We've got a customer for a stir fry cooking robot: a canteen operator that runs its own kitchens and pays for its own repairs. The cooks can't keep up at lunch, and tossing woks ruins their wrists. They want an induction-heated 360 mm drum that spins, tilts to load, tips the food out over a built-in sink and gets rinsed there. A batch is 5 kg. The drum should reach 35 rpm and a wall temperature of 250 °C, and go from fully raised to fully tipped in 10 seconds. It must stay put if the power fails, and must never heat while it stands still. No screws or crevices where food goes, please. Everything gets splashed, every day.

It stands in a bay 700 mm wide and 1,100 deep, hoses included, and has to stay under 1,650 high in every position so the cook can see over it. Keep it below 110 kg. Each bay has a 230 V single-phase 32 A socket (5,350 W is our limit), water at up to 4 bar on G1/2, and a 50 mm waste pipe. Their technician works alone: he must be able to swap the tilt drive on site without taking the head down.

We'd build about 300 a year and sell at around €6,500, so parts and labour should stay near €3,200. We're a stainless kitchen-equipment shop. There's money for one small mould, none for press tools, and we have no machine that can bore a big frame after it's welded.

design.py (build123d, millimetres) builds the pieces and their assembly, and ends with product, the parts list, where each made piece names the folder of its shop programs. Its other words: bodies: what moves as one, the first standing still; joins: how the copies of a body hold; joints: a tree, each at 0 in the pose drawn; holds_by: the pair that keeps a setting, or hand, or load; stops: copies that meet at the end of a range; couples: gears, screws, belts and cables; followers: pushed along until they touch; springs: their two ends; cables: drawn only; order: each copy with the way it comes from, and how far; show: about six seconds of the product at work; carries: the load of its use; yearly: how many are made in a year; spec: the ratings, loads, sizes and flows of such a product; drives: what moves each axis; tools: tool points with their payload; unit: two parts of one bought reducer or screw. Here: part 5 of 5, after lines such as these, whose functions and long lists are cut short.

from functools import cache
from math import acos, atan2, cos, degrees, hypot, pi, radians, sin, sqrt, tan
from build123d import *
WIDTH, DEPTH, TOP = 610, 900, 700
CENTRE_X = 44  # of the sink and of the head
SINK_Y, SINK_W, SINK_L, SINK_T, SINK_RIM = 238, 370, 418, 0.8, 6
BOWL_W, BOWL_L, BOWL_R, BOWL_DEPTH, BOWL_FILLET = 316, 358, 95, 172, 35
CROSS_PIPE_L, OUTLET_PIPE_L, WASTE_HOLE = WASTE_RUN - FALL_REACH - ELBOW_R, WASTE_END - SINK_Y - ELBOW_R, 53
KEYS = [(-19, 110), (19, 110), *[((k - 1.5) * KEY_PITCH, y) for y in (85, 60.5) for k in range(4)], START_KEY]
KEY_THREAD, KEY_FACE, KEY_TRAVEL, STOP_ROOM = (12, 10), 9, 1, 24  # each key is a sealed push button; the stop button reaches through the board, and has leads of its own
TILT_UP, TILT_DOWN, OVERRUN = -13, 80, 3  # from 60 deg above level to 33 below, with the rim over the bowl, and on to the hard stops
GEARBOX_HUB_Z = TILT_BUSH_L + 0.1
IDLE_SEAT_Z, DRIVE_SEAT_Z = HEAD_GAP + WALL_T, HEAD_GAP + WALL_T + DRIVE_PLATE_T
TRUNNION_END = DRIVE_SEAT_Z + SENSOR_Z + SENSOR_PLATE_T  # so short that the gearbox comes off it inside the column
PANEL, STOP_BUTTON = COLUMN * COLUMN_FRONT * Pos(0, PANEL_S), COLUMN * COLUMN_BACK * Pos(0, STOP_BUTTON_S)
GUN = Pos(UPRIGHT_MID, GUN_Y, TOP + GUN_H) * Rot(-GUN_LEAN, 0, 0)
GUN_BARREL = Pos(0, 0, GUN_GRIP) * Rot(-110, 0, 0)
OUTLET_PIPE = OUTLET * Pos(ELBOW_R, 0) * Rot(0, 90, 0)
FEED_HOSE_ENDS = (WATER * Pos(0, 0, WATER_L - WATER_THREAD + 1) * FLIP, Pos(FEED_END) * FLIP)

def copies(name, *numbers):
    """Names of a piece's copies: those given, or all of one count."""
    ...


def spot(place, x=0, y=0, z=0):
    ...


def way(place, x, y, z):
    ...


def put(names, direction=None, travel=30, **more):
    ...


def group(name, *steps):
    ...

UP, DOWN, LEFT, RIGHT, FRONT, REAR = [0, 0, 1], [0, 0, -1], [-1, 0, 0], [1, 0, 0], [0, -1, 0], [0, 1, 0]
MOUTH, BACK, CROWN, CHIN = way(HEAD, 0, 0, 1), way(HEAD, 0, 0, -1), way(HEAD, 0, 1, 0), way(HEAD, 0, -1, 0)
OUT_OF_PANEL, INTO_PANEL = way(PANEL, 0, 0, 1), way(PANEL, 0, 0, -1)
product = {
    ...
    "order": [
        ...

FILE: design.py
        put("Round cover-1", RIGHT, 10), put(copies("Round cover screw", 3), RIGHT, 20),

        group("tilt drive", put(["Gearbox case-1", "Worm wheel-1", "Worm-1"]), put("Torque bush-1", RIGHT, 20), put(copies("Stop screw", 2), LEFT, 20),
              put(["Tilt motor-1", "Tilt motor shaft-1"], DOWN, 40), put(copies("Tilt motor screw", 4), DOWN, 25)),
        put("@tilt drive", path=[[DRIVE_SEAT_Z + GEARBOX_HUB_Z - TRUNNION_END - 1, 0, 0], [0, 0, -60], [-70, 0, 0]]),
        put("Wheel key-1", LEFT, 110), put("Limit cam-1", path=[[-28, 0, 0], [0, 0, -90], [-50, 0, 0]]), put("Shim-1", LEFT, 70), put("Circlip-1", LEFT, 60),
        *[group(f"pillar {k}", put(f"Pillar-{k}"), put(f"Pillar stud-{k}", RIGHT, 20)) for k in (1, 2, 3)], put("@pillar 1", LEFT, 130), put("@pillar 2", LEFT, 130),
        group("sensors", put("Sensor plate-1"), put(["Limit switch-1", "Switch plunger-1"], RIGHT, 15), put(["Limit switch-2", "Switch plunger-2"], RIGHT, 15),
              put(copies("Switch screw", 4), RIGHT, 20), put(["Angle sensor-1", "Angle sensor rotor-1"], LEFT, 15), put(copies("Sensor screw", 2), LEFT, 15)),
        put("@sensors", path=[[-26, 0, 0], [0, 0, -90], [-50, 0, 0]]), put(copies("Pillar screw", 2), LEFT, 60),
        put("@pillar 3", LEFT, 130), put("Harness clamp-1", LEFT, 70), put("Clamp screw-1", LEFT, 70),
        put("Earth screw washer-2", LEFT, 130), put("Earth screw-2", LEFT, 130), put("Control board-1", LEFT, 130), put(copies("Board screw", 4), LEFT, 130),
        put(["Stop switch-1", "Stop button-1"], way(STOP_BUTTON, 0, 0, 1), 50), put("Stop switch nut-1", way(STOP_BUTTON, 0, 0, -1), 45),
        group("panel", put("Panel overlay-1"), put("Display lens-1", OUT_OF_PANEL, 10), put(copies("Light pipe", 10), OUT_OF_PANEL, 20),
              *[put(list(pair), OUT_OF_PANEL, 30) for pair in zip(copies("Key switch", len(KEYS)), copies("Key", len(KEYS)))], put(copies("Key nut", len(KEYS)), INTO_PANEL, 30),
              put(["Stop switch-2", "Stop button-2"], OUT_OF_PANEL, 50), put("Stop switch nut-2", INTO_PANEL, 45),
              group("panel board", put("Panel board-1"), put(["Encoder-1", "Encoder shaft-1"], OUT_OF_PANEL, 10), put(["Encoder-2", "Encoder shaft-2"], OUT_OF_PANEL, 10)),
              put("@panel board", INTO_PANEL, 35),
              put("Knob-1", OUT_OF_PANEL, 20), put("Knob screw-1", way(PANEL, 0, -1, 0), 25), put("Knob-2", OUT_OF_PANEL, 20), put("Knob screw-2", way(PANEL, 0, -1, 0), 25)),
        put("@panel", OUT_OF_PANEL, 45), put("Cover gasket-1", LEFT, 15), put("Column cover-1", LEFT, 15), put(copies("Column cover screw", 4), LEFT, 15),

        group("drum", put("Drum-1"), put("Hub plate-1", BACK, 15), put("Drum hub-1", MOUTH, 390), put("Drum rim-1", MOUTH, 35), put("Stirrer-1", MOUTH, 350)),
        put("@drum", MOUTH, 380), put("Draw washer-1", BACK, 180), put("Draw bolt-1", BACK, 250),
        put(["Spin motor-1", "Spin motor shaft-1"], BACK, 170), put(copies("Spin motor screw", 4), BACK, 170),
        put("Back cover-1", BACK, 15), put(copies("Back screw", 6), BACK, 15),

        put("Rear cover-1", path=[[0, 3, 0], [-90, 0, 0], [0, 60, 0]]), put(copies("Rear screw", 6), REAR, 20),
        group("gun", put("Spray gun-1"), put("Union seal-1", way(GUN, 0, 0, -1), 20), put("Swivel nut-1", way(GUN, 0, 0, -1), 20)), put("@gun", way(GUN, 0, 0, 1), 40),
        *[put(f"{name}-{k}", side, 20) for k, side in ((2, FRONT), (3, REAR)) for name in ("Union seal", "Swivel nut")],
        put("Gun hose-1", in_place="threaded"), put("Feed hose-1", in_place="threaded"), put("Swivel nut-4", DOWN, 20),  # each hose comes with its unions crimped on, and bends to reach
        group("door", put("Door pan-1"), put("Handle-1", FRONT, 10), put(copies("Handle screw", 2), REAR, 45), put("Door liner-1", REAR, 10), put("Hinge bush-1", UP, 15), put("Hinge bush-2", DOWN, 15)),
        put("@door", path=[[0, 0, -15], [0, -80, 0]]),
        group("lower hinge", put("Lower hinge-1"), put("Hinge pin-2", UP, 10)), put("@lower hinge", DOWN, 25), put(copies("Hinge screw", 2), DOWN, 20),
    ],

    "show": [
        {"move": {"start key": KEY_TRAVEL}, "seconds": 0.2},
        {"move": {"start key": 0, "power knob": -120, "speed knob": -90}, "seconds": 0.5},
        {"move": {"spin": 540, "tilt": 10}, "seconds": 2.2, "steady": True},
        {"move": {"spin": 720, "tilt": TILT_DOWN}, "seconds": 2},
        {"move": {"spin": 810}, "seconds": 0.6},
        {"move": {"spin": 1080, "tilt": 0}, "seconds": 1.6},
    ],

    "spec": {"size": [WIDTH, None, 1500], "grams": 86000, "volts": 230, "watts": 5350, "hot": {"Drum-1": 250}, "mates": [["Swivel nut-4", "G1/2"]],
             "loads": [{"joint": "tilt", "newton_metres": 60}],
             "flows": [{"of": "water", "bar": 4, "in": spot(FEED_HOSE_ENDS[1], 0, 0, -12), "out": spot(GUN * GUN_BARREL, 0, 0, 44), "bore": 3},
                       {"of": "water", "bar": 0, "in": [CENTRE_X, SINK_Y, TOP - BOWL_DEPTH - 60], "out": spot(OUTLET_PIPE, 0, 0, OUTLET_PIPE_L - 120), "bore": 8}]},
}
